**Hand-over after the visit to the cell builder**

They build handling and spot-welding cells for car-part plants, and want a floor-standing six-axis industrial robot arm to offer from their own catalogue. They expect to take 3,000 a year. The control cabinet is theirs and stands apart.

**Work**
- Payload 235 kg, with its centre up to 250 mm ahead of the tool flange and 150 mm off its axis. Reach 2.65 m from the base's turning axis to the wrist centre.
- Two shifts a day. The arm must be able to hold the full load in any position for as long as the cell waits.
- At least 80°/s on the three large axes and 100°/s at the wrist.
- The base turns through 300° or more. The forearm swings 220° against the lower arm, so that it can work behind itself. The wrist rolls 270° either way.

**Fits**
- Floor: eight M24 bolts on an 800 mm circle, in pairs 15° apart about the diagonals. The base and its sockets stay within 1,150 × 800 mm.
- Tool: ISO 9409-1-160 with M12 threads. Their grippers also need an adapter with a raised rest to one side, which has a 20 mm keyway.
- Cabinet leads end in heavy-duty plugs, size 10 B. Supply is 400 V three-phase, with a mean draw of 2.8 kW.
- Two 12 mm air lines, 24 V and eight signals must reach a coupling on the arm.

**Site**
- Indoors, 5 to 45 °C, with dust and oil mist. It isn't hosed down.
- Their hoist lifts 1.5 t.
- ISO 10218-1: hard stops, no dropping when power fails, and a way to move the arm without its drives.
- After a year unplugged it must still know its position.

**Price**
They would pay about €30,000 without the cabinet, so it should cost us no more than €18,000 to make. Processes and suppliers are open.

The designer's answer:

## What 235 kg asks at full stretch

The payload's centre can lie √(450² + 150²) = 474 mm from axis 5, if that axis is 200 mm behind the flange. With links of 1,135 and 1,199 mm, the payload alone puts 235 × 9.81 × 2.81 = 6,480 N·m on the shoulder. The arm's own weight roughly doubles that. A shoulder drive of sensible size gives about 6,600 N·m continuously, so something else must carry half the load.

| Choice | Taken | Rejected, and why |
|---|---|---|
| Shoulder balance | Springs, 7,600 N·m | A counterweight 600 mm behind the axis needs 7,600 / (9.81 × 0.6) = 1,290 kg, which with the arm itself is far past the 1.5 t hoist |
| Elbow drive | Motor and reducer on the elbow | A parallelogram loses its lever when it folds flat, and can't swing 220° |
| Wrist drives | Spur trains, motors beside the axes | A reducer in line with axis 5 leaves a 250 mm motor standing out of the fork, and two more reducers must be bought |
| Links | Ductile iron | Aluminium has under half the stiffness and costs more; the mass limit doesn't demand it |

The price aim decides the last two. Axes 4 and 5 share their final wheel, both small pinions and both stub axles, so each of these is made 6,000 times a year.

## A spring that pulls harder as the arm drops

The balancer rocks on trunnions behind the shoulder and pulls on a 220 mm crank in the lower arm. With the arm upright, crank and rod lie in line and there is no moment. At +85° the rod has come out 233 mm.

Three nested springs of 23, 19 and 16 mm wire have a joint rate of 78 N/mm. They pull 17.1 kN upright and 17.1 + 0.078 × 233 = 35.3 kN at +85°. The lever is then 215 mm, which gives 7,600 N·m. One spring would need much thicker wire in the same 280 mm bore. Alternate hands keep the coils from locking into each other.

## Torque, axis by axis

| Axis | Static need, N·m | Rated / peak, N·m | Drive |
|---|---|---|---|
| 1 | none; inertia about 4,000 kg·m² | 4,150 / 10,000 | 26 N·m, ratio 192 |
| 2 | about 6,570 after the springs | 6,600 / 16,000 | 32 N·m, ratio 243 |
| 3 | 3,860 payload + about 1,500 links | 5,600 / 14,000 | 28 N·m, ratio 243 |
| 4, 5 | 235 × 9.81 × 0.474 = 1,090, and a little for the tilt housing | 1,350 / 2,700 | 20 N·m, ratios 71 and 72 |
| 6 | 235 × 9.81 × 0.15 = 350 | 680 / 1,600 | 8 N·m, ratio 101 |

The figure for axis 2 is an estimate for a centre 300 mm ahead of the flange, which covers the brief. Axis 1 reaches 100°/s in 4,000 × 1.75 / 10,000 = 0.7 s at peak torque.

Axes 1, 2, 3 and 6 use bought cycloidal reducers, whose main bearings also carry the links. At axis 1 the payload tips with 235 × 9.81 × 3.12 = 7,200 N·m. The links about double that, against a bearing rating of 34,000.

## Hollow castings from floor to wrist

Four feet close round the given bolts keep the base 720 mm wide, and a narrow tail takes the sockets. The lower arm is a cored box with 11 mm walls, open at the hub so that cables and screws go in. The upper arm would be 916 mm long in one piece. Our lathe takes 500, so it is a shaft and a tube, joined by a spigot, a dowel and twelve M10 screws.

| Pieces | Material | Process, and what it asks |
|---|---|---|
| Base, frame, lower arm, elbow housing, arm tube, fork, tilt housing, balancer castings | Ductile iron | Sand cast with draft and cores; 3 mm left on faces that are machined |
| Arm shaft, stop ring, piston | Ductile iron | Sand cast, turned or bored |
| Gear, wrist and motor covers | Aluminium A380 | Die cast, 4 mm walls; flanges that hold oil are milled |
| Gears, stub axles | 16MnCr5 | Turned, hobbed, case-hardened, fits ground; the slow axle is forged |
| Tilt hub, support shaft, trunnions, eye pin | 42CrMo4 | Turned |
| Sleeves, tool flange, centring ring | C45 | Turned |
| Stop pin | S235 | Turned |
| Circuit boards | FR4 | Reflow soldered |
| Pull rod | Hardened shaft steel | Cut from chromed bar, threaded |
| Springs | Spring steel | Coiled hot, shot-peened, preset |
| Brackets, lids, plates | S235, S355 | Laser cut, bent where needed |
| Adapter plate and block | Aluminium 6061-T6 | Sawn from flat bar |
| Cable liner and its ends | Acetal | Sawn, turned |
| Button guard | ABS | Injection moulded |
| Gaskets | NBR; hard aramid-fibre board where they hold oil | Die cut |

## Closing the play in the wrist gears

The last stage has module 3 and a 39 mm face. It carries 1,350 / 0.096 = 14.1 kN at rated torque. Eleven M12 screws on a 92 mm circle hold the wheel by friction: 11 × 62 kN × 0.12 × 46 mm = 3,760 N·m, above the peak.

We can't grind teeth, so they are hobbed before hardening and cut with backlash. At assembly each mesh is closed to 0.02 mm at its tightest place. The slow axle swings about a dowel, the fast axle turns on a foot 0.4 mm off centre, and the motor shifts in its bore.

## Stops past one turn, and the cables inside them

Axis 1 stops at 170.5° either way, where a mild-steel pin meets a buffer. The pin is meant to bend in a crash and spare the castings. Axis 4 rolls 300° each way, more than a fixed lug allows, so a pin in the shaft carries a loose ring round to a rib. Axes 2, 3 and 5 meet rubber or polyurethane.

The harness lies as a 1,150 mm loop in the base, rises through an 80 mm sleeve, and runs up inside the lower arm and over the elbow. It passes axis 4 in a smooth 36 mm bore, where the cables twist freely. At axis 5 the leads of motor 6 roll onto a drum. The tool's air and signals run in an outside hose to a coupling on the lower arm.

Each motor has a brake. Six guarded buttons on the frame release them one by one.

## Order of building

1. Reducer 1 goes into the frame, and the frame onto the base, screwed from below. Motor 1, reducer 2, the lower arm and motor 2 follow.
2. The wrist is built aside and screwed to the tube from inside. The elbow is built round shaft and tube, and joined at reducer 3.
3. The balancer is closed under a press and pinned in with the arm upright.
4. Harness, boards, the remaining covers and oil come last.

Four screws hold each motor; in service, any cover or cable tray over it comes off first. An M16 screw through the frame locks the lower arm upright. Forearm and wrist have no lock, and must be propped before their motors, and so their brakes, come off.

## Check against the brief

- **Reach:** met; 320 + 1,135 × sin 85° + 1,199 = 2,650 mm.
- **Payload, held without limit:** to be tested. Axis 2 has 30 N·m in hand, and the spread in the spring wire's stiffness can use that up. Axis 3 has about 240. So no arm ships until the cell builder's controller sets the brakes whenever the cell waits; at axis 2 they hold twice the need.
- **Speeds:** met; 90°/s or more on the large axes, 120 or more at the wrist.
- **Angles:** met; 340° at the base, 250° at the elbow, ±300° roll.
- **Floor space:** met; 1,033 × 720 mm over the sockets. **Floor bolts, tool flange, keyway, plugs:** met; eight holes for M24 on 800 mm, M12 on 160 mm, 20 mm wide, size 10 B. The adapter's mass, about 2.4 kg, comes off the payload.
- **24 V and signals:** met. **Air:** both 12 mm lines run to the coupling; whether their couplings fit into the size 10 B housings beside the contacts is to be tested. If not, both socket plates need separate air fittings.
- **Mass:** met; 1,300 kg on a hoist for 1,500.
- **400 V:** met; all six motors are wound for it. **Mean draw of 2.8 kW:** to be tested.
- **No dropping:** met at rest by the brakes' ratings; at axis 2, 55 × 243 = 13,400 N·m against 6,570. A power cut at full speed is to be tested. **Hard stops:** fitted on axes 1 to 5, but to be tested at full speed and load; on axis 1 the pin must take up to 4,000 × 1.75² / 2 = 6,100 J. It bends at about 35 kN, so that needs 6,100 / 35 = 174 mm of travel, more than a pin standing out 135 mm can give. That is a miss, and a stop that takes up more energy must replace it. Missed on axis 6 too, which only the controller limits. None of our cables cross it, so before release we ask the cell builder whether that will do; if not, it needs a loose ring like axis 4's, and loses some of its turn. **Hand release:** provided, but the buttons need 24 V from the cabinet. With that dead, nobody pinned by the arm could be freed, so a 24 V battery must stand in before any arm ships; its size and place have to be worked out. Conformity with ISO 10218-1 is to be tested.
- **Position after a year:** met on paper; the battery that keeps the turn counts lasts 7.8 Ah / 0.4 mA = 2.2 years.
- **Dust, oil mist, temperature, two shifts:** to be tested. The lids of base tail and arm tube have no gaskets, so mist can reach the cables and the backs of the sockets. It also gets in round the socket plate and bottom plate, along the cables through the base's sleeve and the bore of axis 4 as far as motor 6's plug, and at the open back of the coupling on the lower arm. Packing the sleeve and the bore would stop the cables' twist, so before release that plug and the backs of all four sockets must be sealed instead, and the cables need oil-proof jackets. The model still lacks these seals and jackets, the 24 V battery for hand release, a strong enough stop on axis 1 and any hard stop on axis 6.
- **3,000 a year:** the processes suit it. **Price:** not costed, so the €18,000 isn't shown; the parts list must be priced first.

Weak spots, of which I accept only the first:
- Run-out from hardening leaves more play in the wrist than ground gears would.
- The springs go from about 370–480 MPa upright to 900–920 on a full stroke, the inner one with the widest swing, which asks for preset, shot-peened wire. Their fatigue life over two shifts has still to be worked out; if it falls short, springs and barrel must grow.
- The cables in axis 4 twist an estimated 275° a metre, of 279 allowed, which is too close for an estimate. Unless a twist test clears them, the roll must come down to the 270° asked, which gives 248.
- The frame's right horn takes half of the balancer's 35 kN on a long lever, and needs its fatigue stress worked out and a load test before release.

design.py (build123d, millimetres) builds the pieces and their assembly, and ends with product, the parts list, where each made piece names the folder of its shop programs. Its other words: bodies: what moves as one, the first standing still; joins: how the copies of a body hold; joints: a tree, each at 0 in the pose drawn; loops: pins that close a linkage; couples: gears, screws, belts and cables; followers: pushed along until they touch; springs: their two ends; order: each copy with the way it comes from, and how far; show: about six seconds of the product at work; stands: false if it is held, hung or bolted down; mounted: what a wall, door or bench holds; pushed: stays until it is moved on; yearly: how many are made in a year; spec: the ratings, loads, sizes and flows of such a product; drives: what moves each axis; tools: tool points with their payload; harnesses: wires and cables with their ends, holds and runs, cut to length; tolerances: datums, sizes and fits that matter, by piece. Part 1 of 5:

FILE: design.py
"""Six-axis industrial robot: 235 kg payload, 2.65 m reach, with a spring balancer and a lower tool hose.
Each link has its own frame: x forward, y to the robot's left, z up, as it stands with all axes at zero."""
import math
from bisect import bisect
from collections import defaultdict
from functools import cache
from itertools import accumulate
from typing import NamedTuple

from build123d import *


# ---------------------------------------------------------------- axes
SHOULDER_X, SHOULDER_Z, ARM_L, ELBOW_Z, FOREARM_L, FLANGE_X = 320, 780, 1135, 200, 1182.5, 200
POSE = (-52, -42, 35.5, -1, 77, 0)
RANGE = ((-170, 170), (-65, 85), (-180, 70), (-300, 300), (-130, 130), (-360, 360))
SPEED = (100, 90, 90, 170, 120, 190)
PAYLOAD = 235

# ---------------------------------------------------------------- shop sizes
STOCK, LEAD_IN, PRESS, TIGHT, SLIP, PILOT_PLAY = 3, 0.6, 0.05, 0.02, 0.03, 0.1
GASKET_SHEET, GASKET_T = 1.5, 1.2  # as cut, and under its cover
FIBRE_SHEET, FIBRE_T = 1, 0.96  # the gaskets that hold oil are hard, and bear the full preload of their screws, about 12 MPa
ORING_CORD, ORING_GROOVE, ORING_WIDE = 3, 2.4, 4
PITCH = {3: 0.5, 4: 0.7, 5: 0.8, 6: 1, 8: 1.25, 10: 1.5, 12: 1.75, 16: 2, 20: 2.5, 24: 3}
CLEAR = {3: 3.4, 4: 4.5, 5: 5.5, 6: 6.6, 8: 9, 10: 11, 12: 13.5, 16: 17.5, 20: 22}
HEAD = {3: 5.5, 4: 7, 5: 8.5, 6: 10, 8: 13, 10: 16, 12: 18, 16: 24, 20: 30}
EDGE_BREAK = 0.35  # on the milled edges that a hand meets
CLIP_RIB = 16  # cable clamps stand on ribs that freeze with the wall under them
FIXTURE_D = 8.5  # holes by which the large castings are screwed to the machine's table
PLUG_D, PLUG_PITCH, PLUG_L, TAPER_PLUG_L = 20, 1.5, 14, 10
DOWEL_D, DOWEL_L, DOWEL_GRIP, DOWEL_SLEEVE_L = 8, 20, 0.03, 8
DRIVE_PIN_D, DRIVE_PIN_L, DRIVE_PIN_IN, HUB_PIN_L = 12, 30, 14, 80  # dowels in the joints that carry the wrist's torque
# Zero references: a key drops into a pair of notches on axes 1 and 4, a pin into a pair of reamed holes on the others, on axis 3 at -10 and on axis 5 at 120 degrees
ZERO_KEY, ARM_ZERO_PIN, WRIST_ZERO_PIN, ZERO_3_R, ZERO_3_LUG, ZERO_3_ANGLE, ZERO_5_R, ZERO_5_ANGLE = 8, 10, 6, 187, 257, -10, 103, 120

# ---------------------------------------------------------------- base
BASE_FRONT, BASE_REAR, BASE_HALF, FOOT_T, BELLY_Z, SKIRT_TOP = 377, -627, 360, 42, 20, 90
FLOOR_CIRCLE, FLOOR_HOLE, WASHER_SEAT, BASE_CORNER, BELLY_HALF = 800, 30, 50, 24, 228
RIB_CIRCLE, RIB_D, RIB_TOP, RIB_STEP = 586, 42, 164, 15
FEED_RIB = [(268, 142), (286, 66, 20), (305, 54), (296, 142)]  # inside each rib, it keeps the way to the feet's risers open
DECK_UNDER, DECK_SEAT, DECK_TOP, COLLAR_TOP = 165, 195, 201, 244
TAIL_HALF, TAIL_TOP, TAIL_FLOOR = 165, 180, 28
SLEEVE_D, SLEEVE_BORE = 90, 80
# Stop of axis 1: a soft pin meets a buffer at 170.5 degrees, and in a crash bends at about 35 kN, which puts 100 MPa into its socket
STOP_X, STOP_TOP, STOP_L, STOP_D, STOP_BOSS = 288, 335, 135, 48, 80
STOP_BORE, STOP_SHANK, STOP_DEEP, STOP_GROOVE, STOP_SCREW_AT = 45, 44.85, 80, 41, 56
STOP_LUG_T, STOP_LUG_TOP, STOP_BUFFER_Z, STOP_BUFFER_IN = 38, 243, 221, 5
EARTH_AT, EARTH_Z = (-545, 50), 44
DRAIN_ANGLE, DRAIN_Z, DRAIN_R, DRAIN_D, SUMP_R, SUMP_D = 130, 181, 258, 16, 76, 50
SHEET_T, BRACKET_T = 4, 6

# ---------------------------------------------------------------- frame
DRUM_UNDER, CHAMBER_TOP, WELL_Z, DRUM_TOP, DRUM_R, DRUM_FOOT_R = 266, 340, 360, 392, 252, 233
MOTOR_1_Z, MOTOR_1_ANGLE, MOTOR_1_PAD = 400, 130, (178, 178, 24)
CHEEK_R, CHEEK_RIGHT, CHEEK_LEFT, RECESS_R, MOTOR_2_Y = 224, -65, 95, 172, 40
BOX_BACK, BOX_FLOOR, BOX_Y, BRACKET_Y, BRACKET_Z = 68, 82, 212, 222, 374
PANEL_Y = BOX_Y + GASKET_T
BOX = [(-15, 402, 14), (288, 402, 30), (288, 652, 30), (72, 652, 30), (-15, 455, 40)]
BOX_ROOM = [(7, 424, 10), (266, 424, 14), (266, 630, 14), (86, 630, 14), (7, 451, 14)]
LEDGE, DAMPER_2_R, DAMPER_2_Y = (129, 170), 242, -112  # the ledge's ends, in degrees from upright
LOCK_R, LOCK_ANGLE, LOCK_SCREW, LOCK_BOSS_Y = 238, 13, 16, -84  # in service an M16 x 130 through the frame's lug locks the lower arm upright
GUARD_AT, BLANK_AT, BLANK_SIZE = (140, 490), (108, 580), (46, 12)
GROMMET_AT, GROMMET_D, GROMMET_BORE = (62, 478), 44, 24
HOSE_SLOPE, HOSE_TAB = 36, (-182, 488)

# ---------------------------------------------------------------- balancer; its z runs from the trunnions to the eye
PIVOT_X, PIVOT_Z, BALANCER_Y, CRANK_R = -400, 610, -175, 220
BARREL_R, BARREL_WALL, BARREL_REAR, BARREL_FRONT, SPRING_WALL = 150, 10, -111, 378, 345
TRUNNION_D, TRUNNION_Y, BLOCK_T, BLOCK_BACK, BLOCK_SPAN, BLOCK_CAP = 50, 166, 48, 55, 136, 4
ROD_D, ROD_THREAD, PISTON_REAR, PISTON_Z, BUSH_OD, BUSH_L = 50, 24, -108, -98, 55, 40
GUIDE_D, GUIDE_IN, GUIDE_OUT = 110, 170, 42
EYE_R, EYE_W, EYE_NECK, EYE_GAP = 48, 44, 88, 56
OVERRUN_2, ROD_ROOM = 90, 3  # the ear stays clear of eye and rod up to this angle of axis 2, where the front damper is crushed
PISTON_SEAT = PISTON_REAR + 12  # with the pin out, the piston lands on the end plate, and its screw stays clear of the cap
PIN_D, PIN_SHOULDER, EAR_OUT, EAR_IN = 40, 45, -235, -120
# Wire (54SiCr6), outside, active coils, free length and hand. Together they pull 17 kN with the arm upright and 35 kN at 85 degrees, and stay clear of solid when the front damper is crushed
SPRINGS = {"outer": (23, 268, 5.75, 695, "right"), "middle": (19, 212, 7.25, 665, "left"), "inner": (16, 164, 9.25, 605, "right")}
SPRING_STEP, SPRING_PLAY = 5, 1  # each spring is centred by a step of the piston and of the barrel

# ---------------------------------------------------------------- lower arm
ARM_WALL, ARM_PARTING, HUB_FACE, HUB_BACK, HEAD_FACE, HEAD_BACK, ARM_STEP = 11, -228, -150, -182, -208, -240, 900
ARM_ROWS = [(z, rear, front, right, left, (7, 3.4), ARM_PARTING) for z, rear, front, right, left in (
    (-186, -186, 186, -312, -153), (110, -152, 214, -336, -152), (250, -108, 238, -346, -151), (500, -106, 220, -346, -152),
    (750, -120, 196, -342, -157), (950, -134, 170, -336, -160), (1279, -144, 144, -324, -160))]
ARM_SECTIONS, ARM_ENDS, ARM_WINDOWS = 33, (186, 144), ((25, 485), (5, 724))
ARM_LUG, DAMPER_BLOCK, DAMPER_3_R, DAMPER_3_Y = (8, 36), (160, 208), 194, -165
LUG_Y, REAR_LUG, EAR_WEBS = -90, (243.5, 250), ((217, 247), (266, 296))  # the rear lug and the webs
ARM_THREADS, ARM_PAD, ARM_PAD_D = [(-52, 408), (-52, 558), (190, 205), (7, 242)], (63, 294), 64
ARM_BEAD, ARM_BEAD_H = (-196, -186), 3  # the seam along the front
RAIL_Y, RAIL_X, RAIL_CLAMPS, COUPLING_Z = -352, -48, (258, 1061), 640

# ---------------------------------------------------------------- elbow housing, shaft and tube
RING_R, RING_RIGHT, RING_LEFT, MOTOR_3_Y = 162, -130, -18, -45
NOSE_X, FRONT_BEARING_X, CASE_FLOOR, CASE_RIM = 202, 130, -259, -290
CASE = [(0, 200, 138), (225, 150, 72), (240, 290, 70), (30, 290, 74)]  # circles that the gear case's outline wraps
SHAFT_END, SHAFT_FLANGE, TUBE_END, TUBE_R, LID_X, LID_Y = 200, 190, 650, 90, 378, 94
SIDE_BOSSES, SIDE_BOSS_Y = [(20, 266), (-20, 266)], 100
NOSE_D = 240
CASE_LIP, CASE_LIP_T = 7, 20  # the flange round the gear case's rim
# Stop of axis 4: a pin in the shaft takes the dog of a loose ring along to a rib in the housing, which it meets at 305 degrees either way
DOG_PIN_X, DOG_PIN_D, DOG_PIN_L, DOG_PIN_R = -182, 20, 35, 74
DOG_R, DOG_ANGLE, DOG_L, STOP_RIB_R, STOP_RING_R, STOP_RING_W, RING_SHOULDER = 85, 15, 47, 77, 71, 24, -147

# ---------------------------------------------------------------- wrist
FORK_GAP, CROTCH_X, ROOT_FLANGE, LEFT_RIM, RIGHT_RIM, CHEEK_FLOOR, GEAR_FLOOR = 102, 897, 672, 155, -160, 116, -126
LEFT_CHEEK = [(787, 0, 97), (FOREARM_L, 0, 101)]
GEAR_BELLY = (1054, 0, 124)
RIGHT_CHEEK = [(787, 0, 100), GEAR_BELLY, (FOREARM_L, 0, 117), GEAR_BELLY]
BOSS_Y, SUPPORT_Y, TILT_HALF, TILT_SEAT, MOTOR_6_X, TILT_REAR, TILT_FRONT = 85, 124, 82, 76, 20, -64, 112
# Stop of axis 5: a lug on the tilt housing meets one of two buffers on a wedge inside the left cheek; angles are to either side of the middle
TILT_STOP, TILT_LUG, TILT_LUG_Y, TILT_BUFFER_R, TILT_BUFFER_Y, WEDGE_Y = 131.5, 33, 99, 114, 88.5, 76
FOOT_BOSS_Y = 89
PLUG_WAY = 76  # room for the fingers round the plug of motor 6
SUPPORT_FLANGE, SUPPORT_CIRCLE = 8, 93
# The cables of motor 6 come out through a gap in a drum on the support shaft, are clamped to it and wind onto it; heights are from the support bearing
SPOOL_D, SPOOL_BORE, SPOOL_TOP, SPOOL_CLIP_ANGLE, SPOOL_CLIP_AT, SPOOL_GAP_AT = 120, 108, 70, 40, 39, 16
TRAY_T, TRAY_POSTS = 2, [(728, 0), (1026, 8)]  # the tray on which their loop rolls, over the cables of motor 5
HOOD_RIBS, GUIDE_POSTS, SIGHT_HOLES, SIGHT_D = (-38, 38), [(x, z) for x in (1035, 1210) for z in (-84, 84)], [(1056, -30), (1056, 30)], 12
POST_D, POST_FOOT, POST_THREAD = 14, 15, 9  # heights are from the cover's rim
POST_FLAT, POST_TOP = 9, 30  # a cast flat on each post, for the drill to start on
TOOL_CIRCLE, TOOL_RECESS, DISC_D = 160, 100, 200  # ISO 9409-1-160-11-M12
ADAPTER_W, ADAPTER_T, ADAPTER_CORNER, ADAPTER_BORE = 200, 20, 35, 96
COVER_WALL, COVER_SEAT, RIM_W, LEFT_RIM_W, RIGHT_RIM_W = 4, 7, 17, 20, 15
WRIST_CROWN = [(0, 0, 0), (13, 0.8, 2), (33, 10, 45), (42, 21, 115), (46, 34, 200)]  # height, inset, and how far the rear end draws back
FLANGED_CROWN = [(0, 6, 0), (22, 7, 4), *WRIST_CROWN[2:]]
CASE_CROWN = [(0, 0, 0), (48, 2.5, 0), (56, 6, 0), (60, 12, 0), (61, 20, 0)]
HOOD, HOOD_CROWN = [(-44, -40, 28), (44, -40, 28), (44, 40, 28), (-44, 40, 28)], [(0, 0, 0), (62, 2.5, 0), (75, 6, 0), (82, 13, 0), (84, 20, 0)]
BUTTONS, FINGER_HOLE = [(x, y) for y in (24, 0, -24) for x in (-14, 14)], 17
BUTTON_D, BUTTON_PITCH, BUTTON_BUSH, BUTTON_H = 12, 0.75, 8, 24
GUARD, GUARD_CROWN = [(0, -24, 42), (0, 24, 42)], [(0, 0, 0), (16, 1.5, 0), (23, 6, 0), (26, 14, 0)]
DAMPER, BUFFER = (40, 28, 16), (25, 10, 10)  # diameter, height and length of the M8 stud
HOSE_D, HOSE_HIGH, SOCKET_IN = 66, 56, 12
LINER_D, LINER_WALL, LINER_SOCKET, THROAT_BORE = 40, 2, 20, 85  # the smooth pipe in which the cables twist along axis 4


# ---------------------------------------------------------------- bought drives and bearings
class Motor(NamedTuple):
    flange: float
    length: float
    pilot: float
    circle: float
    screw: int
    lug: float
    shaft: float
    stub: float
    socket: float
    plug: float


class Reducer(NamedTuple):
    flange: float
    thick: float
    circle: float
    count: int
    screw: int
    body: float
    back: float
    front: float
    out: float
    carrier: float
    room: float  # the bore that clears its back
    pilot: float = 16


class Bearing(NamedTuple):
    bore: float
    outside: float
    width: float


class Circlip(NamedTuple):
    """To DIN 471: the shaft, the ring's thickness and radial width, and the groove's diameter and width."""
    shaft: float
    thick: float
    back: float
    groove: float
    wide: float


class Axle(NamedTuple):
    """A stub axle that is screwed down on a wide foot; heights are from the floor of its case."""
    needles: Bearing
    levels: tuple
    sole: float
    shoulder: float
    fillet: float
    washer: Bearing
    circlip: Circlip


# Motors and reducers are their makers' special versions for this robot, sized after the nearest stock frames
MAIN_MOTOR = Motor(170, 265, 130, 200, 10, 18, 38, 30, 22, 228)
SHOULDER_MOTOR = MAIN_MOTOR._replace(length=310, plug=262)
ELBOW_MOTOR = MAIN_MOTOR._replace(length=280, plug=240)
ROLL_MOTOR = Motor(130, 250, 110, 155, 8, 13, 32, 30, 16, 75)
WRIST_MOTOR = ROLL_MOTOR._replace(plug=233)
TOOL_MOTOR = Motor(106, 162, 80, 122, 6, 10, 24, 15, 12, MOTOR_6_X)
SHANK_L, KEYS = 38, {22: (6, 28, 3.5), 16: (5, 25, 3), 12: (4, 20, 2.5)}  # by the shank: width, length and depth of the keyway to DIN 6885
REDUCER_1 = Reducer(450, 34, 420, 24, 12, 390, 42, 59, DRUM_UNDER - DECK_SEAT, 330, 388)
REDUCER_2 = Reducer(395, 35, 365, 32, 12, 335, 48, 80, 91, 280, 333)
REDUCER_3 = Reducer(320, 28, 294, 24, 12, 268, 48, 73, 84, 225, 266)
REDUCER_6 = Reducer(190, 18, 172, 16, 8, 152, 30, 48, 58, 125, 145, 12)
FRONT_BEARING, WHEEL_BEARING, SUPPORT_BEARING, EYE_BEARING = Bearing(140, 190, 32), Bearing(120, 165, 29), Bearing(110, 150, 25), Bearing(PIN_D, 80, 28)
SLEEVE_SEAL, TUBE_SEAL, COVER_SEAL, HUB_SEAL, SUPPORT_SEAL = Bearing(SLEEVE_D, 110, 12), Bearing(SHAFT_FLANGE, 220, 15), Bearing(60, 80, 8), Bearing(120, 140, 7), Bearing(110, 130, 8)
SHIM = Bearing(120, 150, 1.5)  # its thickness is chosen at assembly to preload the taper roller bearings
CAGE_ROOM, CUP_SHOULDER = 5, 5  # behind a taper roller bearing: the room for its cage, and the width of the shoulder
FAST_AXLE = Axle(Bearing(28, 33, 17), (21, 47), 8, 17.5, 2, Bearing(29, 42, 2.5), Circlip(28, 1.5, 3.2, 26.6, 1.6))
SLOW_AXLE = Axle(Bearing(37, 42, 27), (1.5, 37.5), -18, -1.5, 2.5, Bearing(38, 50, 2.5), Circlip(37, 1.75, 4.1, 35, 1.85))
AXLES, AXLE_TOP, CIRCLIP_AT = {"Fast": FAST_AXLE, "Slow": SLOW_AXLE}, 72, 67.5
FAST_FOOT, FAST_PAD, FAST_SCREW_SEAT, GRIP_SHIM = 46, 14, 59.5, Bearing(13.5, 45, 0.5)
# The slow axle is solid, and forged with a foot for four screws and a dowel; angles are from the side away from the final wheel. The foot lifts at 3,000 N m, twice the peak
FOOT_CIRCLE, FOOT_SCREW_ANGLES, FOOT_PIN_ANGLE, FOOT_LOBE, FOOT_TOP = 94, (-116, -20, 20, 116), -85, 12, -2
# Each wrist mesh is closed at assembly to 0.02 of play at its tightest place, from the final wheel back: the slow axle is swung about its dowel, the fast one turned on its eccentric foot, and the motor shifted in its bore.
ECCENTRIC, MOTOR_SHIFT = 0.4, 0.5


# ---------------------------------------------------------------- gears; heights are from the floor of their case
class Gear(NamedTuple):
    module: float
    teeth: int
    low: float
    high: float
    thinned: float = 0.05

    @property
    def tip(self):
        return self.module * (self.teeth + 2) / 2

    @property
    def root(self):
        return self.module * (self.teeth - 2.5) / 2


class Spline(NamedTuple):
    """A pinion's teeth run on through its wheel, cut short. The wheel is pressed onto their ground crests, up to the shoulder, and a circlip in a recess keeps it there."""
    bore: float
    seat: float
    seat_l: float
    circlip: Circlip
    recess: float
    recess_l: float


# The shop has no gear grinder, so teeth are finish-hobbed before hardening; each mesh has 0.1 of backlash or more (0.05 x module), enough for 0.14 of run-out from the quench
CENTRE_GEAR, PINION_1 = Gear(2, 150, 68, 88, 0.1), Gear(2, 18, 66, 90, 0.1)  # down from motor 1's flange
GEAR_WALL, GEAR_TOP, WHEEL_BORE, WHEEL_WEB, TIP_ROOM = 26, 64.8, 60, 28, 2.5
# At rated torque the last stage has 365 MPa at the root and 1,130 on the flank: it bears a load factor of 1.6 without end.
FINAL_WHEEL, SLOW_PINION, FAST_PINION = Gear(3, 64, SHIM.width, 40.5, 0.075), Gear(3, 22, 1.1, GEAR_TOP, 0.075), Gear(2, 24, 20.1, GEAR_TOP)
SLOW_WHEEL = {4: Gear(2, 88, 42, 64), 5: Gear(2, 106, 42, 64)}
FAST_WHEEL = {4: Gear(1.25, 113, 21, 39), 5: Gear(1.5, 118, 21, 39)}  # their tips pass the slow pinion's at 4 mm
MOTOR_PINION = {4: Gear(1.25, 17, 45, 66), 5: Gear(1.5, 21, 45, 66)}  # from the motor's flange
SPLINES = {SLOW_PINION: Spline(60, 68, 7, Circlip(65, 2.5, 6.3, 62, 2.65), 84, 6), FAST_PINION: Spline(44.5, 49, 6, Circlip(48, 1.75, 5, 45.5, 1.85), 64, 4.5)}
MOTOR_4_AT, SLOW_4_ANGLE = (205, 30), -28.5

# ---------------------------------------------------------------- boards
BOARD_T, SPACER_L = 1.6, 8
SMB_SIZE, SMB_AT, BRAKE_SIZE = (150, 66), (172, 588), (100, 104)
X, Y, Z = Vector(1, 0, 0), Vector(0, 1, 0), Vector(0, 0, 1)
CUT = Mode.SUBTRACT


# ================================================================ sketches and features
def polar(r, angle, centre=(0, 0)):
    return centre[0] + r * math.cos(math.radians(angle)), centre[1] + r * math.sin(math.radians(angle))


def ring(d, count, start=0, centre=(0, 0)):
    return [polar(d / 2, start + 360 * k / count, centre) for k in range(count)]


def corners(w, h, r=0, centre=(0, 0)):
    return [(centre[0] + i * w / 2, centre[1] + j * h / 2, r) for i, j in ((-1, -1), (1, -1), (1, 1), (-1, 1))]


def sector(r0, r1, a0, a1, centre, r=6):
    """A piece of a ring between two angles from upright."""
    middle = r1 / math.cos(math.radians(a1 - a0) / 2)
    return [(*polar(r0, 90 - a0, centre), r), (*polar(r0, 90 - a1, centre), r), (*polar(r1, 90 - a1, centre), r), (*polar(middle, 90 - (a0 + a1) / 2, centre), 0.8 * r1), (*polar(r1, 90 - a0, centre), r)]


def spot(axis, level, at=(0, 0)):
    """The point at a level along X, Y or Z; at gives its other two coordinates in their order."""
    return Vector(level, at[0], at[1]) if abs(axis.X) else Vector(at[0], level, at[1]) if abs(axis.Y) else Vector(at[0], at[1], level)


def seen_along(axis, point):
    return [v for v, w in zip(point, axis) if not w]


def facing(origin, way, across=None):
    return Plane(origin, x_dir=across or (Y if abs(way.X) > 1e-6 and abs(way.Y) < 1e-6 else X if abs(way.X) < 1e-6 else Z), z_dir=way).location


def heading(frame, way):
    return (frame * Pos(way)).position - frame.position


def outline(points, to_space):
    """A closed wire through corners (u, v) or (u, v, radius)."""
    places, runs = [to_space(p) for p in points], []
    for k, p in enumerate(places):
        r = points[k][2] if len(points[k]) > 2 else 0
        a, b = (places[k - 1] - p).normalized(), (places[(k + 1) % len(places)] - p).normalized()
        half = math.radians(a.get_angle(b)) / 2
        runs.append([p + a * (r / math.tan(half)), p + (a + b).normalized() * (r / math.sin(half) - r), p + b * (r / math.tan(half))] if r else [p])
    return chained(runs)


def chained(runs):
    edges = []
    for run, after in zip(runs, runs[1:] + runs[:1]):
        edges += [Edge.make_three_point_arc(*run)] if len(run) == 3 else []
        edges += [Edge.make_line(run[-1], after[0])] if (run[-1] - after[0]).length > 1e-5 else []
    return Wire(edges)


def shape(axis, level, points):
    return outline(points, lambda p: spot(axis, level, p))


def wrapped(axis, level, circles, inset=0):
    """The wire of a belt round circles (u, v, radius), listed anticlockwise."""
    leaves = [math.degrees(math.atan2(b[1] - a[1], b[0] - a[0]) - math.acos((a[2] - b[2]) / math.dist(a[:2], b[:2]))) for a, b in zip(circles, circles[1:] + circles[:1])]
    return chained([[spot(axis, level, polar(c[2] - inset, leaves[k - 1] + f * ((leaves[k] - leaves[k - 1]) % 360), c)) for f in (0, 0.5, 1)] for k, c in enumerate(circles)])


def shrunk(circles, by):
    return [(u, v, r - by) for u, v, r in circles]


def round_rim(circles, inset, count, start):
    """Evenly spaced places on a belt, from the one nearest to start."""
    rim = wrapped(Z, 0, circles, inset)
    first = rim.param_at_point(rim.closest_points(spot(Z, 0, start))[0])
    return [[round(v, 1) for v in seen_along(Z, rim @ ((first + k / count) % 1))] for k in range(count)]


def prism(wire, axis, length, edge=(0, 0), **how):
    solid = Solid.extrude(Face(wire), axis * length)
    for end, r in zip((0, -1), edge):
        solid = solid.fillet(r, solid.faces().sort_by(Axis((0, 0, 0), axis * length))[end].edges()) if r else solid
    add(solid, **how)


def slab(axis, points, a, b, **how):
    prism(shape(axis, a, points), axis, b - a, **how)


def belt(axis, circles, a, b, inset=0, **how):
    prism(wrapped(axis, a, circles, inset), axis, b - a, **how)


def turned(profile, axis=Z, at=(0, 0)):
    return Solid.revolve(Face(outline(profile, lambda p: spot(axis, p[1], (at[0], at[1] - p[0])))), 360, Axis(spot(axis, 0, at), axis))


def turn(profile, axis=Z, at=(0, 0), **how):
    """Revolves corners (radius, level) or (radius, level, fillet)."""
    add(turned(profile, axis, at), **how)


def bosses(axis, places, d, root, top, edge=2, draft=2, **how):
    flare = abs(top - root) * math.tan(math.radians(draft))
    add([turned([(0, root), (d / 2 + flare, root), (d / 2, top, edge), (0, top)], axis, at) for at in places], **how)


def lofted(axis, sections, ruled=False, **how):
    add(Solid.make_loft([shape(axis, level, points) for level, points in sections], ruled), **how)


def tube(bore, outside, low, high, edge=0):
    r, s = bore / 2, outside / 2
    return [(r, low), (s - edge, low), (s, low + edge), (s, high - edge), (s - edge, high), (r, high)] if edge else [(r, low), (s, low), (s, high), (r, high)]


# ---------------------------------------------------------------- sculpted bodies
def section(x, y0, y1, z0, z1, n, mid, slope):
    """The outline across X at x: y0 to y1 wide at height mid, z0 to z1 high; n is its fullness above and below."""
    y, half, halves = (y0 + y1) / 2, (y1 - y0) / 2, []
    for high, power in zip((z1 - mid, z0 - mid), n):
        lean = min(slope * abs(high), 0.6 * half)
        turns = [k * math.pi / 400 for k in range(401)]
        rise = [abs(math.sin(t)) ** (2 / power) if 0 < k < 400 else 0 for k, t in enumerate(turns)]
        fine = [(x, y + (half - lean * r) * math.copysign(abs(math.cos(t)) ** (2 / power), math.cos(t)), mid + high * r) for t, r in zip(turns, rise)]
        run = [0, *accumulate(math.dist(a, b) for a, b in zip(fine, fine[1:]))]
        spots = [(bisect(run, s := run[-1] * k / 12) - 1, s) for k in range(1, 12)]
        points = [fine[0], *(Vector(fine[i]) + (Vector(fine[i + 1]) - Vector(fine[i])) * ((s - run[i]) / (run[i + 1] - run[i])) for i, s in spots), fine[-1]]
        ways = [Vector(0, -lean, way * high).normalized() * (run[-1] / 12) for way in (1, -1)]
        halves.append(Edge.make_spline(points, ways, parameters=list(range(13)), scale=False))
    return Wire(halves)


def barrel_end(row, depth):
    """Rows that close an end with a barrel about z."""
    x, y0, y1, z0, z1, n, mid = row
    y = (y0 + y1) / 2
    steps = [(f, 1 - 1.3 * (1 - f) ** 4) for f in (0.12, 0.2, 0.3, 0.4, 0.5, 0.6, 0.7, 0.8, 0.87, 0.93, 0.97, 0.99, 1)]
    return [(x + depth * (1 - math.sqrt(1 - f * f)), y + (y0 - y) * f, y + (y1 - y) * f, mid + (z0 - mid) * g, mid + (z1 - mid) * g, n, mid) for f, g in steps]


def even(rows, count):
    """Rows at even steps, on curves that pass through the given ones and never overshoot them."""
    flat = [(*r[:5], *(r[5] if isinstance(r[5], tuple) else (r[5], r[5])), r[6]) for r in rows]
    steps = [math.hypot(b[0] - a[0], max(abs(v - u) for u, v in zip(a[1:5], b[1:5]))) for a, b in zip(flat, flat[1:])]
    rates = [[(v - u) / h for u, v in zip(a, b)] for a, b, h in zip(flat, flat[1:], steps)]
    slopes = [rates[0], *([2 * p * q / (p + q) if p * q > 0 else 0 for p, q in zip(a, b)] for a, b in zip(rates, rates[1:])), rates[-1]]
    out = []
    for i in range(count):
        s, k = i * sum(steps) / (count - 1), 0
        while k < len(steps) - 1 and s > steps[k]:
            s, k = s - steps[k], k + 1
        t, h = s / steps[k], steps[k]
        r = [(1 + 2 * t) * (1 - t) ** 2 * a + t * (1 - t) ** 2 * h * p + t * t * (3 - 2 * t) * b + t * t * (t - 1) * h * q for a, b, p, q in zip(flat[k], flat[k + 1], slopes[k], slopes[k + 1])]
        out.append((*r[:5], (r[5], r[6]), r[7]))
    return out


def body(rows, wall=0, ends=None, at=Plane.XY, count=14, draft=1.5):
    """A smooth solid along X through rows (x, y0, y1, z0, z1, fullness, mid); with wall, the room inside it."""
    rows = [(r[0], r[1] + wall, r[2] - wall, r[3] + wall, r[4] - wall, r[5], r[6] if len(r) > 6 else (r[3] + r[4]) / 2) for r in rows]
    if ends:
        first, last = (rows[0][0] + wall, *rows[0][1:]), (rows[-1][0] - wall, *rows[-1][1:])
        rows = barrel_end(first, ends[0] - wall) + rows[1:-1] + barrel_end(last, wall - ends[1])[::-1]
    rows = even(rows, count)
    near = [(rows[max(k - 1, 0)], rows[min(k + 1, count - 1)]) for k in range(count)]
    steep = [min(math.hypot(1, max(abs(b[1] - a[1]), abs(b[2] - a[2])) / (b[0] - a[0])), 4) for a, b in near]
    return Solid.make_loft([at * section(*r, math.tan(math.radians(draft)) * s) for r, s in zip(rows, steep)])


# ---------------------------------------------------------------- machined features
class Seat(NamedTuple):
    """A milled face or bore: the middle of its floor, its open side, its diameter, (width, height, radius) or the circles that it wraps, and its depth."""
    at: Vector
    way: Vector
    size: object
    deep: float
    kind: str = "face"  # face, fit (with a lead-in), line (a fit that is bored from the far side, with the bore there), slot (as wide as its cutter), or back (cut from behind, through the bore)

    def solid(self):
        if isinstance(self.size, (tuple, list)):
            level = self.at.dot(self.way) * sum(self.way)
            floor = wrapped(self.way, level, self.size) if isinstance(self.size, list) else shape(self.way, level, corners(*self.size, seen_along(self.way, self.at)))
            return Solid.extrude(Face(floor), self.way * self.deep)
        r, h, lead = self.size / 2, self.deep, LEAD_IN * (self.kind in ("fit", "line"))
        return facing(self.at, self.way) * turned([(0, 0), (r, 0), *([(r, h - lead)] if lead else []), (r + lead, h), (0, h)])


def seat(way, level, size, deep=STOCK + 2, at=(0, 0), kind="face"):
    return Seat(spot(way, level, at), way, size, deep, kind)


def bore(way, floor, mouth, d, at=(0, 0)):
    return seat(way, floor, d, abs(mouth - floor), at, "fit")


def slot(way, floor, w, h, deep, at=(0, 0)):
    return seat(way, floor, (w, h, min(w, h) / 2), deep, at, "slot")


class Hole(NamedTuple):
    """A drilled hole: its mouth, its way into the metal, its diameter and the depth of its full diameter."""
    at: Vector
    way: Vector
    d: float
    deep: float
    kind: str = "drill"  # drill, flat, ream or tap
    thread: float = 0
    pitch: float = 0

    def solid(self):
        r, core = self.d / 2, round(self.d - self.pitch, 2) / 2
        point = core * math.tan(math.radians({"flat": 0, "ream": 31}.get(self.kind, 31 if self.d > 25 else 20)))
        return facing(self.at, self.way) * turned([(0, 0), (r, 0), *([(r, self.thread), (core, self.thread)] if self.thread else []), (core, self.deep), (0, self.deep + point)])

    def within(self, frame):
        return self._replace(at=(frame.inverse() * Pos(self.at)).position, way=Vector([round(v, 9) for v in heading(frame.inverse(), self.way)]))


def drilled(way, level, places, d, deep, kind="drill"):
    return [Hole(spot(way, level, at), way, d, deep, kind) for at in places]


def tapped(at, way, d, thread, pitch=0):
    pitch = pitch or PITCH[d]
    return Hole(Vector(at), way, d, thread + 2 * pitch, "tap", thread, pitch)


class Screws(NamedTuple):
    """A set of cap screws: size, length, the thickness that they clamp, their way in and the seats of their heads."""
    d: int
    length: float
    grip: float
    way: Vector
    seats: list

    def through(self, sink=0, skip=0):
        sinks = [Hole(p - self.way * sink, self.way, HEAD[self.d] + 2, sink, "flat") for p in self.seats if sink]
        return sinks + [Hole(p + self.way * skip, self.way, CLEAR[self.d], self.grip - skip + 1) for p in self.seats]

    def threads(self, deep=0):
        return [tapped(p + self.way * self.grip, self.way, self.d, deep or self.length - self.grip + 2 * PITCH[self.d]) for p in self.seats]

    def moved(self, frame):
        return self._replace(way=Vector([round(v, 9) for v in heading(frame, self.way)]), seats=[(frame * Pos(p)).position for p in self.seats])

    def within(self, frame):
        return self.moved(frame.inverse())


def screws(d, length, grip, way, level, places):
    return Screws(d, length, grip, way, [spot(way, level, at) for at in places])


def machine(cuts):
    """Cuts the seats one by one, then the counterbores, then the holes."""
    for cut in cuts:
        if isinstance(cut, Seat):
            add(cut.solid(), mode=CUT)
    for kinds in (("flat",), ("drill", "ream"), ("tap",)):
        holes = [cut.solid() for cut in cuts if cut.kind in kinds]
        if holes:
            add(holes, mode=CUT)


# ================================================================ where the links and units stand
SHOULDER, ARM_HEAD, TUBE_AXIS, WRIST = (SHOULDER_X, SHOULDER_Z), (0, ARM_L), (0, ELBOW_Z), (FOREARM_L, 0)
BASE = Rot(0, 0, -90)
FRAME = BASE * Rot(0, 0, POSE[0])
ARM = FRAME * Pos(SHOULDER_X, 0, SHOULDER_Z) * Rot(0, POSE[1], 0)
ELBOW = ARM * Pos(0, 0, ARM_L) * Rot(0, POSE[2], 0)
TUBE = ELBOW * Pos(0, 0, ELBOW_Z) * Rot(POSE[3], 0, 0)
TILT = TUBE * Pos(FOREARM_L, 0, 0) * Rot(0, POSE[4], 0)
DISC = TILT * Rot(POSE[5], 0, 0)

# The balancer's eye lies in line with its trunnions and axis 2 when the lower arm is upright.
CRANK_ANGLE = math.degrees(math.atan2(PIVOT_Z - SHOULDER_Z, PIVOT_X - SHOULDER_X))
CRANK = polar(CRANK_R, CRANK_ANGLE)
PIVOT = Vector(PIVOT_X, BALANCER_Y, PIVOT_Z)


def to_eye(angle):
    return spot(Y, BALANCER_Y, polar(CRANK_R, CRANK_ANGLE - angle, SHOULDER)) - PIVOT


EYE_Z = round(to_eye(0).length)
STROKE = to_eye(POSE[1]).length - EYE_Z
OVERRUN_ROD_ANGLE = OVERRUN_2 + math.degrees(math.atan2(-to_eye(OVERRUN_2).Z, -to_eye(OVERRUN_2).X))  # from the eye, in the lower arm
BARREL = FRAME * facing(PIVOT, to_eye(POSE[1]).normalized(), Y.cross(to_eye(POSE[1])))
ROD = BARREL * Pos(0, 0, STROKE)
SPRING_L = SPRING_WALL - PISTON_Z - STROKE
BLOCK_Y = TRUNNION_Y + 0.5 + BLOCK_T / 2
BLOCKS_AT = [facing(PIVOT + Y * side * (TRUNNION_Y + 0.5), Y * side) for side in (1, -1)]


def apart(a, b):
    return a.module * (a.teeth + b.teeth) / 2


def bearing_of(a, b):
    return math.degrees(math.atan2(b[1] - a[1], b[0] - a[0]))


def between(a, ra, b, rb):
    """The point at ra from a and rb from b, to the right of the line from a to b."""
    d = math.dist(a, b)
    return polar(ra, bearing_of(a, b) - math.degrees(math.acos((ra * ra + d * d - rb * rb) / (2 * ra * d))), a)


def foot_at(at, partner):
    """The middle of an axle's foot lies across the line of the mesh that it sets."""
    return polar(ECCENTRIC, bearing_of(at, partner) + 90, at)


def meshed(gear, at, angle, other, other_at):
    """How far the other gear is turned so that its gaps take this one's teeth."""
    line = bearing_of(at, other_at)
    return line + 180 + (180 - (angle - line) * gear.teeth) / other.teeth


CASE_AT = {4: facing((CASE_FLOOR, 0, ELBOW_Z), -X, Y), 5: facing((FOREARM_L, GEAR_FLOOR, 0), -Y, -X)}
SLOW_AT = {4: polar(apart(FINAL_WHEEL, SLOW_PINION), SLOW_4_ANGLE), 5: (apart(FINAL_WHEEL, SLOW_PINION), 0)}
FAST_AT = {4: between(SLOW_AT[4], apart(SLOW_WHEEL[4], FAST_PINION), MOTOR_4_AT, apart(FAST_WHEEL[4], MOTOR_PINION[4])),
           5: polar(apart(SLOW_WHEEL[5], FAST_PINION), 0, SLOW_AT[5])}
PINION_AT = {4: MOTOR_4_AT, 5: polar(apart(FAST_WHEEL[5], MOTOR_PINION[5]), 0, FAST_AT[5])}
FAST_FOOT_AT = {k: foot_at(FAST_AT[k], SLOW_AT[k]) for k in CASE_AT}
SLOW_AXLE_AT = {k: CASE_AT[k] * Pos(*at) * Rot(0, 0, bearing_of((0, 0), at)) for k, at in SLOW_AT.items()}
FOOT = [(*polar(FOOT_CIRCLE / 2, a), FOOT_LOBE) for a in sorted((*FOOT_SCREW_ANGLES, FOOT_PIN_ANGLE))]
FOOT_PIN = polar(FOOT_CIRCLE / 2, FOOT_PIN_ANGLE)
MOTOR_1_XY = polar(apart(CENTRE_GEAR, PINION_1), MOTOR_1_ANGLE)
SLOW_4, FAST_4, MOTOR_4 = [(u, ELBOW_Z - v) for u, v in (SLOW_AT[4], FAST_AT[4], PINION_AT[4])]
SLOW_5, FAST_5, MOTOR_5 = [(FOREARM_L - u, -v) for u, v in (SLOW_AT[5], FAST_AT[5], PINION_AT[5])]


def foot_plan(axis, more):
    """The slow axle's foot in the plan of its casting, grown all round."""
    circles = [(*seen_along(X if axis == 4 else Y, (SLOW_AXLE_AT[axis] * Pos(u, v)).position), r + more) for u, v, r in FOOT]
    return circles[::-1] if axis == 4 else circles


def case_room(rim):
    return [*shrunk(CASE[:2], rim), (*FAST_4, FAST_WHEEL[4].tip + TIP_ROOM), *shrunk(CASE[2:], rim)]


# A motor's z is its shaft and its x the side of its socket; a reducer's z runs from its flange to its output.
MOTOR = {1: MAIN_MOTOR, 2: SHOULDER_MOTOR, 3: ELBOW_MOTOR, 4: ROLL_MOTOR, 5: WRIST_MOTOR, 6: TOOL_MOTOR}
MOTOR_AT = {1: facing(spot(Z, MOTOR_1_Z, MOTOR_1_XY), -Z, X), 2: facing(spot(Y, MOTOR_2_Y, SHOULDER), -Y, -X), 3: facing((0, MOTOR_3_Y, 0), -Y, X),
            4: facing(spot(X, CASE_FLOOR + GEAR_WALL, MOTOR_4), -X, -Z), 5: facing(spot(Y, GEAR_FLOOR + GEAR_WALL, MOTOR_5), -Y, X), 6: facing((MOTOR_6_X, 0, 0), X, Y)}
REDUCER = {1: REDUCER_1, 2: REDUCER_2, 3: REDUCER_3, 6: REDUCER_6}
REDUCER_AT = {1: facing((0, 0, DRUM_UNDER), -Z), 2: facing(spot(Y, CHEEK_RIGHT, SHOULDER), -Y), 3: facing((0, RING_RIGHT, 0), -Y), 6: facing((TILT_FRONT, 0, 0), X)}
OUTPUT_AT = {1: REDUCER_AT[1], 2: facing((0, CHEEK_RIGHT, 0), -Y), 3: facing((0, RING_RIGHT, ARM_L), -Y), 6: REDUCER_AT[6]}
TOOL_FACE = facing((FLANGE_X, 0, 0), X, Z)
SHAFT_WHEEL_AT, TILT_WHEEL_AT = facing((CASE_FLOOR, 0, 0), -X, Y), facing((0, GEAR_FLOOR, 0), -Y, -X)
SUPPORT_AT, WHEEL_FACE = facing((0, SUPPORT_Y, 0), Y), FINAL_WHEEL.low


def damper_at(centre, r, y, angle, side):
    """On a face that lies at an angle from upright, looking onward (1) or back (-1)."""
    return facing(spot(Y, y, polar(r, 90 - angle, centre)), spot(Y, 0, polar(side, -angle)))


FRAME_DAMPERS = [damper_at(SHOULDER, DAMPER_2_R, DAMPER_2_Y, LEDGE[1], 1)]
ARM_DAMPERS = [damper_at((0, 0), DAMPER_2_R, DAMPER_2_Y, ARM_LUG[1], 1), *[damper_at(ARM_HEAD, DAMPER_3_R, DAMPER_3_Y, a, side) for a, side in zip(DAMPER_BLOCK, (-1, 1))]]
BASE_BUFFERS = [facing((4 - STOP_X, side * (STOP_LUG_T / 2 - STOP_BUFFER_IN), STOP_BUFFER_Z), Y * side) for side in (1, -1)]
FORK_BUFFERS = [damper_at(WRIST, TILT_BUFFER_R, TILT_BUFFER_Y, 90 + side * (TILT_STOP + TILT_LUG), -side) * Pos(0, 0, -BUFFER[1]) for side in (1, -1)]

BASE_CAP_AT, BOX_CAP_AT, ARM_CAP_AT, FORK_CAP_AT = facing((268, 28, 174), Z), facing((288, 132, 608), X), facing((196, -220, 715), X), facing((CROTCH_X + 14, 0, 0), X)
ZERO_2, ZERO_3, ZERO_5, ZERO_6 = polar(240, 70), polar(ZERO_3_R, ZERO_3_LUG), polar(ZERO_5_R, -ZERO_5_ANGLE, WRIST), polar(REDUCER_6.circle / 2, 45)
SHAFT_DOWEL, WRIST_DOWEL = Vector(SHAFT_END, 0, 83), Vector(TUBE_END, 0, 83)
(WHEEL_PIN, *WHEEL_HOLES), (DISC_PIN, *DISC_HOLES), (TOOL_PIN, *TOOL_HOLES) = ring(92, 12, 195), ring(76, 10, 90), ring(TOOL_CIRCLE, 12)

# Oil plugs, two or three to each gearbox: the seat, the way in, and the depth of the thread. Milled seats take collar plugs, cast ones taper plugs.
DRAIN_WAY = spot(Z, 0, polar(1, DRAIN_ANGLE))
BASE_PLUGS = [(DRAIN_WAY * DRAIN_R + Z * DRAIN_Z, -DRAIN_WAY, 16)]
FRAME_PLUGS = [((-20, 238, 316), -Y, 30), ((375, MOTOR_2_Y - 4, 915), -Y, 24), ((265, MOTOR_2_Y - 4, 915), -Y, 24), ((424, MOTOR_2_Y - 4, 674), -Y, 24)]
WELL_PLUGS = [((-120, -90, WELL_Z), -Z, 24)]
ELBOW_PLUGS = [((-12, RING_LEFT - 5, -138), -Y, 35)]
CASE_PLUGS = [((161, -87, 0), -X, 38), ((-268, 112, 361), -Z, 20), ((-268, 10, 66), Z, 18)]
FORK_PLUGS = [((FOREARM_L, -137, side * 115), -Z * side, 17) for side in (1, -1)]
TILT_PLUGS = [((66, 0, side * 88), -Z * side, 30) for side in (1, -1)]

# ---------------------------------------------------------------- screws, each set in the frame of its link or unit
# All cap screws are of class 12.9. The M12 in the wrist's drives are tightened to 120 N m, for 62 kN each: at a friction of 0.12 a final wheel holds 3,760 N m and the tool flange 2,540, without their dowels.
MOTOR_SCREWS = {m: screws(m.screw, length, m.lug, Z, -m.lug, ring(m.circle, 4, 45)) for m, length in ((MAIN_MOTOR, 35), (SHOULDER_MOTOR, 35), (ELBOW_MOTOR, 35), (ROLL_MOTOR, 25), (WRIST_MOTOR, 25), (TOOL_MOTOR, 20))}
CASE_SCREWS = {r: screws(r.screw, length, r.thick, -Z, r.thick, ring(r.circle, r.count, 180 / r.count)) for r, length in ((REDUCER_1, 55), (REDUCER_2, 55), (REDUCER_3, 50), (REDUCER_6, 30))}
OUTPUT_SCREWS = {1: screws(16, 50, DECK_SEAT - DECK_UNDER, Z, DECK_UNDER, ring(280, 18)),
                 2: screws(16, 50, CHEEK_RIGHT - REDUCER_2.out - HUB_BACK, Y, HUB_BACK, ring(216, 18)),
                 3: screws(16, 50, RING_RIGHT - REDUCER_3.out - HEAD_BACK, Y, HEAD_BACK, ring(160, 16, 0, ARM_HEAD)),
                 6: screws(12, 30, 10, -X, TILT_FRONT + REDUCER_6.out + 10, DISC_HOLES)}
WHEEL_SCREWS = {axis: screws(12, length, grip, -Z, WHEEL_WEB, WHEEL_HOLES) for axis, length, grip in ((4, 45, WHEEL_WEB - WHEEL_FACE), (5, 100, WHEEL_WEB - GEAR_FLOOR - TILT_SEAT))}
SHAFT_SCREWS = screws(10, 45, 26, X, SHAFT_END - 26, ring(166, 12, 15))
WRIST_SCREWS = screws(12, 45, 22, X, TUBE_END - 22, ring(120, 12, 15))
FAST_SCREW = screws(12, 70, FAST_SCREW_SEAT - FAST_AXLE.sole, -Z, FAST_SCREW_SEAT, [(0, 0)])
FOOT_SCREWS = screws(12, 35, FOOT_TOP - SLOW_AXLE.sole, -Z, FOOT_TOP, [polar(FOOT_CIRCLE / 2, a) for a in FOOT_SCREW_ANGLES])
AXLE_SCREWS = {k: {"Fast": FAST_SCREW.moved(CASE_AT[k] * Pos(*FAST_FOOT_AT[k])), "Slow": FOOT_SCREWS.moved(SLOW_AXLE_AT[k])} for k in CASE_AT}
SUPPORT_SCREWS = screws(8, 70, SUPPORT_Y + SUPPORT_FLANGE - TILT_SEAT, -Z, SUPPORT_FLANGE, ring(SUPPORT_CIRCLE, 6, 30))
ADAPTER_SCREWS = screws(12, 25, 7, -Z, 7, [polar(TOOL_CIRCLE / 2, a) for a in (30, 90, 270, 330)])
JAW_SCREWS = screws(12, 45, ADAPTER_T + 10, -Z, ADAPTER_T + 10, [polar(TOOL_CIRCLE / 2, a) for a in (150, 210)])
EARTH_SCREW = screws(6, 10, 1, -Z, EARTH_Z + 1, [EARTH_AT])
PLATE_SCREWS = screws(6, 16, SHEET_T, X, BASE_REAR, [(y, z) for y in (-150, 150) for z in (40, 96, 152)])
TAIL_SCREWS = screws(6, 16, SHEET_T, -Z, TAIL_TOP + SHEET_T, corners(170, 300, 0, (-490, 0)))
BOTTOM_LUGS = ring(570, 4, 45)
BOTTOM_SCREWS = screws(6, 10, 2, Z, TAIL_FLOOR - 2, BOTTOM_LUGS)
BOX_SCREWS = screws(6, 16, SHEET_T + GASKET_T, -Y, PANEL_Y + SHEET_T, [(0, 414), (140, 413), (274, 418), (277, 527), (274, 636), (180, 641), (82, 638), (36, 545)])
GUARD_SCREWS = screws(4, 10, COVER_SEAT - 3, -Z, COVER_SEAT - 3, [(0, -57), (0, 57)])
BLOCK_SCREWS = screws(16, 60, 32, X, BLOCK_BACK - 32, [(side * BLOCK_SPAN / 2, BLOCK_T / 2) for side in (1, -1)])
END_SCREWS = screws(10, 25, 10, Z, BARREL_REAR - 10, ring(312, 8, 22.5))
CAP_SCREWS = screws(6, 10, SHEET_T, Z, BARREL_REAR - 10 - SHEET_T, ring(140, 4, 45))
GUIDE_SCREWS = screws(10, 35, 18, -Z, BARREL_FRONT + 18, ring(146, 6))
PISTON_SCREW = screws(20, 60, 20, Z, PISTON_SEAT, [(0, 0)])
PIN_SCREW = screws(6, 16, 6, Y, EAR_OUT - 6, [polar(30, 180, CRANK)])
LID_SCREWS = screws(6, 10, 2, -Y, LID_Y + 2, [(LID_X + side * 76, 0) for side in (1, -1)])
TRAY_SCREWS = screws(6, 10, TRAY_T, -Y, LEFT_RIM, TRAY_POSTS)

CASE_COVER_SCREWS = screws(6, 20, COVER_SEAT + FIBRE_T, X, CASE_RIM - FIBRE_T - COVER_SEAT, round_rim(CASE, 0, 18, (309, 281)))
CASE_DOWELS = [(p.Y, p.Z) for p in CASE_COVER_SCREWS.seats[1::9]]  # sleeves round two screws centre the cover's seal
LEFT_COVER_SCREWS = screws(6, 20, COVER_SEAT + GASKET_T, -Y, LEFT_RIM + GASKET_T + COVER_SEAT, [(x, side * z) for x, z in ((726, 62), (900, 89), (1100, 89), (1256, 54)) for side in (1, -1)])
RIGHT_COVER_SCREWS = screws(6, 20, COVER_SEAT + FIBRE_T, Y, RIGHT_RIM - FIBRE_T - COVER_SEAT, round_rim(RIGHT_CHEEK, 7, 21, (FOREARM_L + 110, 0)))
HOOD_SCREWS = screws(6, 20, COVER_SEAT + GASKET_T, X, TILT_REAR - GASKET_T - COVER_SEAT, corners(126, 60))
CABLE_BRACKET_SCREWS = screws(6, 16, BRACKET_T, -Z, WELL_Z + BRACKET_T, [(-76, -34), (-76, 6)])
LEFT_BRACKET_SCREWS = screws(10, 25, BRACKET_T, -Y, BRACKET_Y + BRACKET_T, [(25, 378), (-55, 378)])
RIGHT_BRACKET_SCREWS = screws(10, 25, BRACKET_T, Z, BRACKET_Z - BRACKET_T, [(-196, -326), (-232, -342)])
RAIL_SCREWS = screws(10, 25, BRACKET_T, Y, RAIL_Y - BRACKET_T, [(RAIL_X, 400), (70, 700), (RAIL_X, 900)])
COUPLING_PLATE_SCREWS = screws(6, 10, SHEET_T, Y, RAIL_Y - BRACKET_T - SHEET_T, [(RAIL_X, COUPLING_Z + 30), (20, COUPLING_Z + 30)])
HOSE_CLAMP_SCREWS = screws(8, 20, BRACKET_T, Z, -BRACKET_T, [(0, -14), (0, 14)])
POWER_SOCKET_AT, SIGNAL_SOCKET_AT, MEDIA_SOCKET_AT = [facing((BASE_REAR, y, 96), -X, Z) for y in (0, 85, -85)]
COUPLING_AT = facing((-60, -430, COUPLING_Z), -Z)
SOCKET_SCREWS = screws(4, 10, 5, -Z, 5, corners(83, 32))  # rectangular connector, size 10 B

# Hose clamps: z stands on the bracket, x runs along the hose.
HOSE_WAY = spot(Y, 0, polar(1, HOSE_SLOPE))
FRAME_HOSE_CLAMPS = [facing(spot(Y, BRACKET_Y + 46, HOSE_TAB), HOSE_WAY.cross(Y), -HOSE_WAY), facing((-350, -335, BRACKET_Z - BRACKET_T), -Z, spot(Z, 0, polar(1, -28)))]
ARM_HOSE_CLAMPS = [facing((RAIL_X, RAIL_Y - BRACKET_T, z), -Y, Z) for z in RAIL_CLAMPS]

# Cable clips: the size of the bundle, and a frame whose z stands on the seat and whose x points to the screw.
CLIPS = {"base": (40, facing((-400, 0, 70), Z, Y)), "centre": (40, facing((-23, 0, 394), X, -Y)), "frame": (28, facing((112, -205, 436), Z, spot(Z, 0, polar(1, 200)))),
         "hub": (28, facing((40, -240, 310), -Y)), "head": (28, facing((0, -252, 930), -Y)), "top": (28, facing((172, -10, 330), Z, -X)),
         "case": (18, facing((-262, 236, 38), -Z, -Y)), "cheek": (18, facing((965, CHEEK_FLOOR + 4, 62), Y, -Z)),
         "loop": (12, facing((1020, LEFT_RIM, -53), Y, -Z)), "spool": (12, SUPPORT_AT * Rot(0, 0, SPOOL_CLIP_ANGLE) * facing((SPOOL_D / 2, 0, SPOOL_CLIP_AT), X, Z))}
CLIP_BAND, CLIP_FOOT = 2.8, 2.2


def clip_screw(name):
    (d, at), (length, under) = CLIPS[name], (16, TRAY_T) if name == "loop" else (10, 0)
    return screws(6, length, CLIP_FOOT + under, -Z, CLIP_FOOT, [(d / 2 + 9, 0)]).moved(at)


def clip_rib(name, axis, root, **how):
    """From a wall up to a cable clamp, under its band and its screw."""
    at = CLIPS[name][1]
    ends = [(*seen_along(axis, p), CLIP_RIB / 2) for p in ((at * Pos(-CLIP_RIB / 2, 0)).position, clip_screw(name).seats[0])]
    belt(axis, ends, root, at.position.dot(axis), **how)


def damper_threads(places, size=DAMPER):
    return [tapped(at.position, -heading(at, Z), 8, size[2] + 3) for at in places]


def cap_port(at, thread=PLUG_L + 3):
    return tapped(at.position, -heading(at, Z), PLUG_D, thread, PLUG_PITCH)


def oil_ports(plugs):
    return [tapped(at, way, PLUG_D, thread, PLUG_PITCH) for at, way, thread in plugs]


def plug_seats(plugs):
    return [Seat(Vector(at), -way, 32, 12) for at, way, _ in plugs]


def motor_threads(axis):
    return MOTOR_SCREWS[MOTOR[axis]].moved(MOTOR_AT[axis]).threads()


def reducer_threads(axis, deep=0):
    return CASE_SCREWS[REDUCER[axis]].moved(REDUCER_AT[axis]).threads(deep)


def dowel_hole(at, way, tight=0):
    return Hole(at, way, DOWEL_D - tight, DOWEL_L / 2 + 1, "ream")


def pin_hole(way, level, at, deep=DRIVE_PIN_IN + 1, tight=DOWEL_GRIP, frame=Location()):
    return Hole((frame * Pos(spot(way, level, at))).position, Vector([round(v, 9) for v in heading(frame, way)]), DRIVE_PIN_D - tight, deep, "ream")


def reducer_bores(axis):
    """The bore for a reducer's pilot, and the room behind it, which is machined to the full depth of its case."""
    r, at = REDUCER[axis], REDUCER_AT[axis].position
    way = -CASE_SCREWS[r].moved(REDUCER_AT[axis]).way
    return [Seat(at - way * (r.pilot + 1), way, r.body, r.pilot + 1, "fit"), Seat(at - way * (r.back + 2), way, r.room, r.back + 1 - r.pilot)]


def gear_case_cuts(axis):
    """What both gear cases get from their open side: pads, the seats of the wheel's bearing and of the axles' feet, and the motor's seat."""
    frame, way, cup, sole = CASE_AT[axis], -AXLE_SCREWS[axis]["Slow"].way, WHEEL_BEARING.width, SLOW_AXLE.sole

    def cut(at, level, d, deep=STOCK + 2, kind="face"):
        return Seat((frame * Pos(*at, level)).position, way, d, deep, kind)

    return [cut((0, 0), 0, 196), cut(FAST_FOOT_AT[axis], FAST_PAD, FAST_FOOT + 24), cut((0, 0), -cup, WHEEL_BEARING.outside, cup, "fit"), cut((0, 0), -cup - CAGE_ROOM, WHEEL_BEARING.outside - 2 * CUP_SHOULDER, CAGE_ROOM),
            cut(PINION_AT[axis], -GEAR_WALL - 1, WRIST_MOTOR.pilot + 2 * MOTOR_SHIFT, GEAR_WALL + FAST_PAD + 5), cut(PINION_AT[axis], -GEAR_WALL, 174, 10, "back")._replace(way=-way),
            cut(FAST_FOOT_AT[axis], FAST_AXLE.sole, FAST_FOOT, FAST_PAD - FAST_AXLE.sole, "fit"), cut(SLOW_AT[axis], sole, foot_plan(axis, 1.5), STOCK + 1 - sole),
            *AXLE_SCREWS[axis]["Fast"].threads(22), *AXLE_SCREWS[axis]["Slow"].threads(24), pin_hole(-Z, sole, FOOT_PIN, frame=SLOW_AXLE_AT[axis])]


# ================================================================ the links
FOOT_SIDES = [(i, j) for i in (1, -1) for j in (1, -1)]
FLOOR_BOLTS = [polar(FLOOR_CIRCLE / 2, a + side * 7.5) for a in range(45, 360, 90) for side in (1, -1)]
RIB_ANGLES = [side * RIB_STEP * (k + 1.5) for k in range(9) for side in (1, -1)]
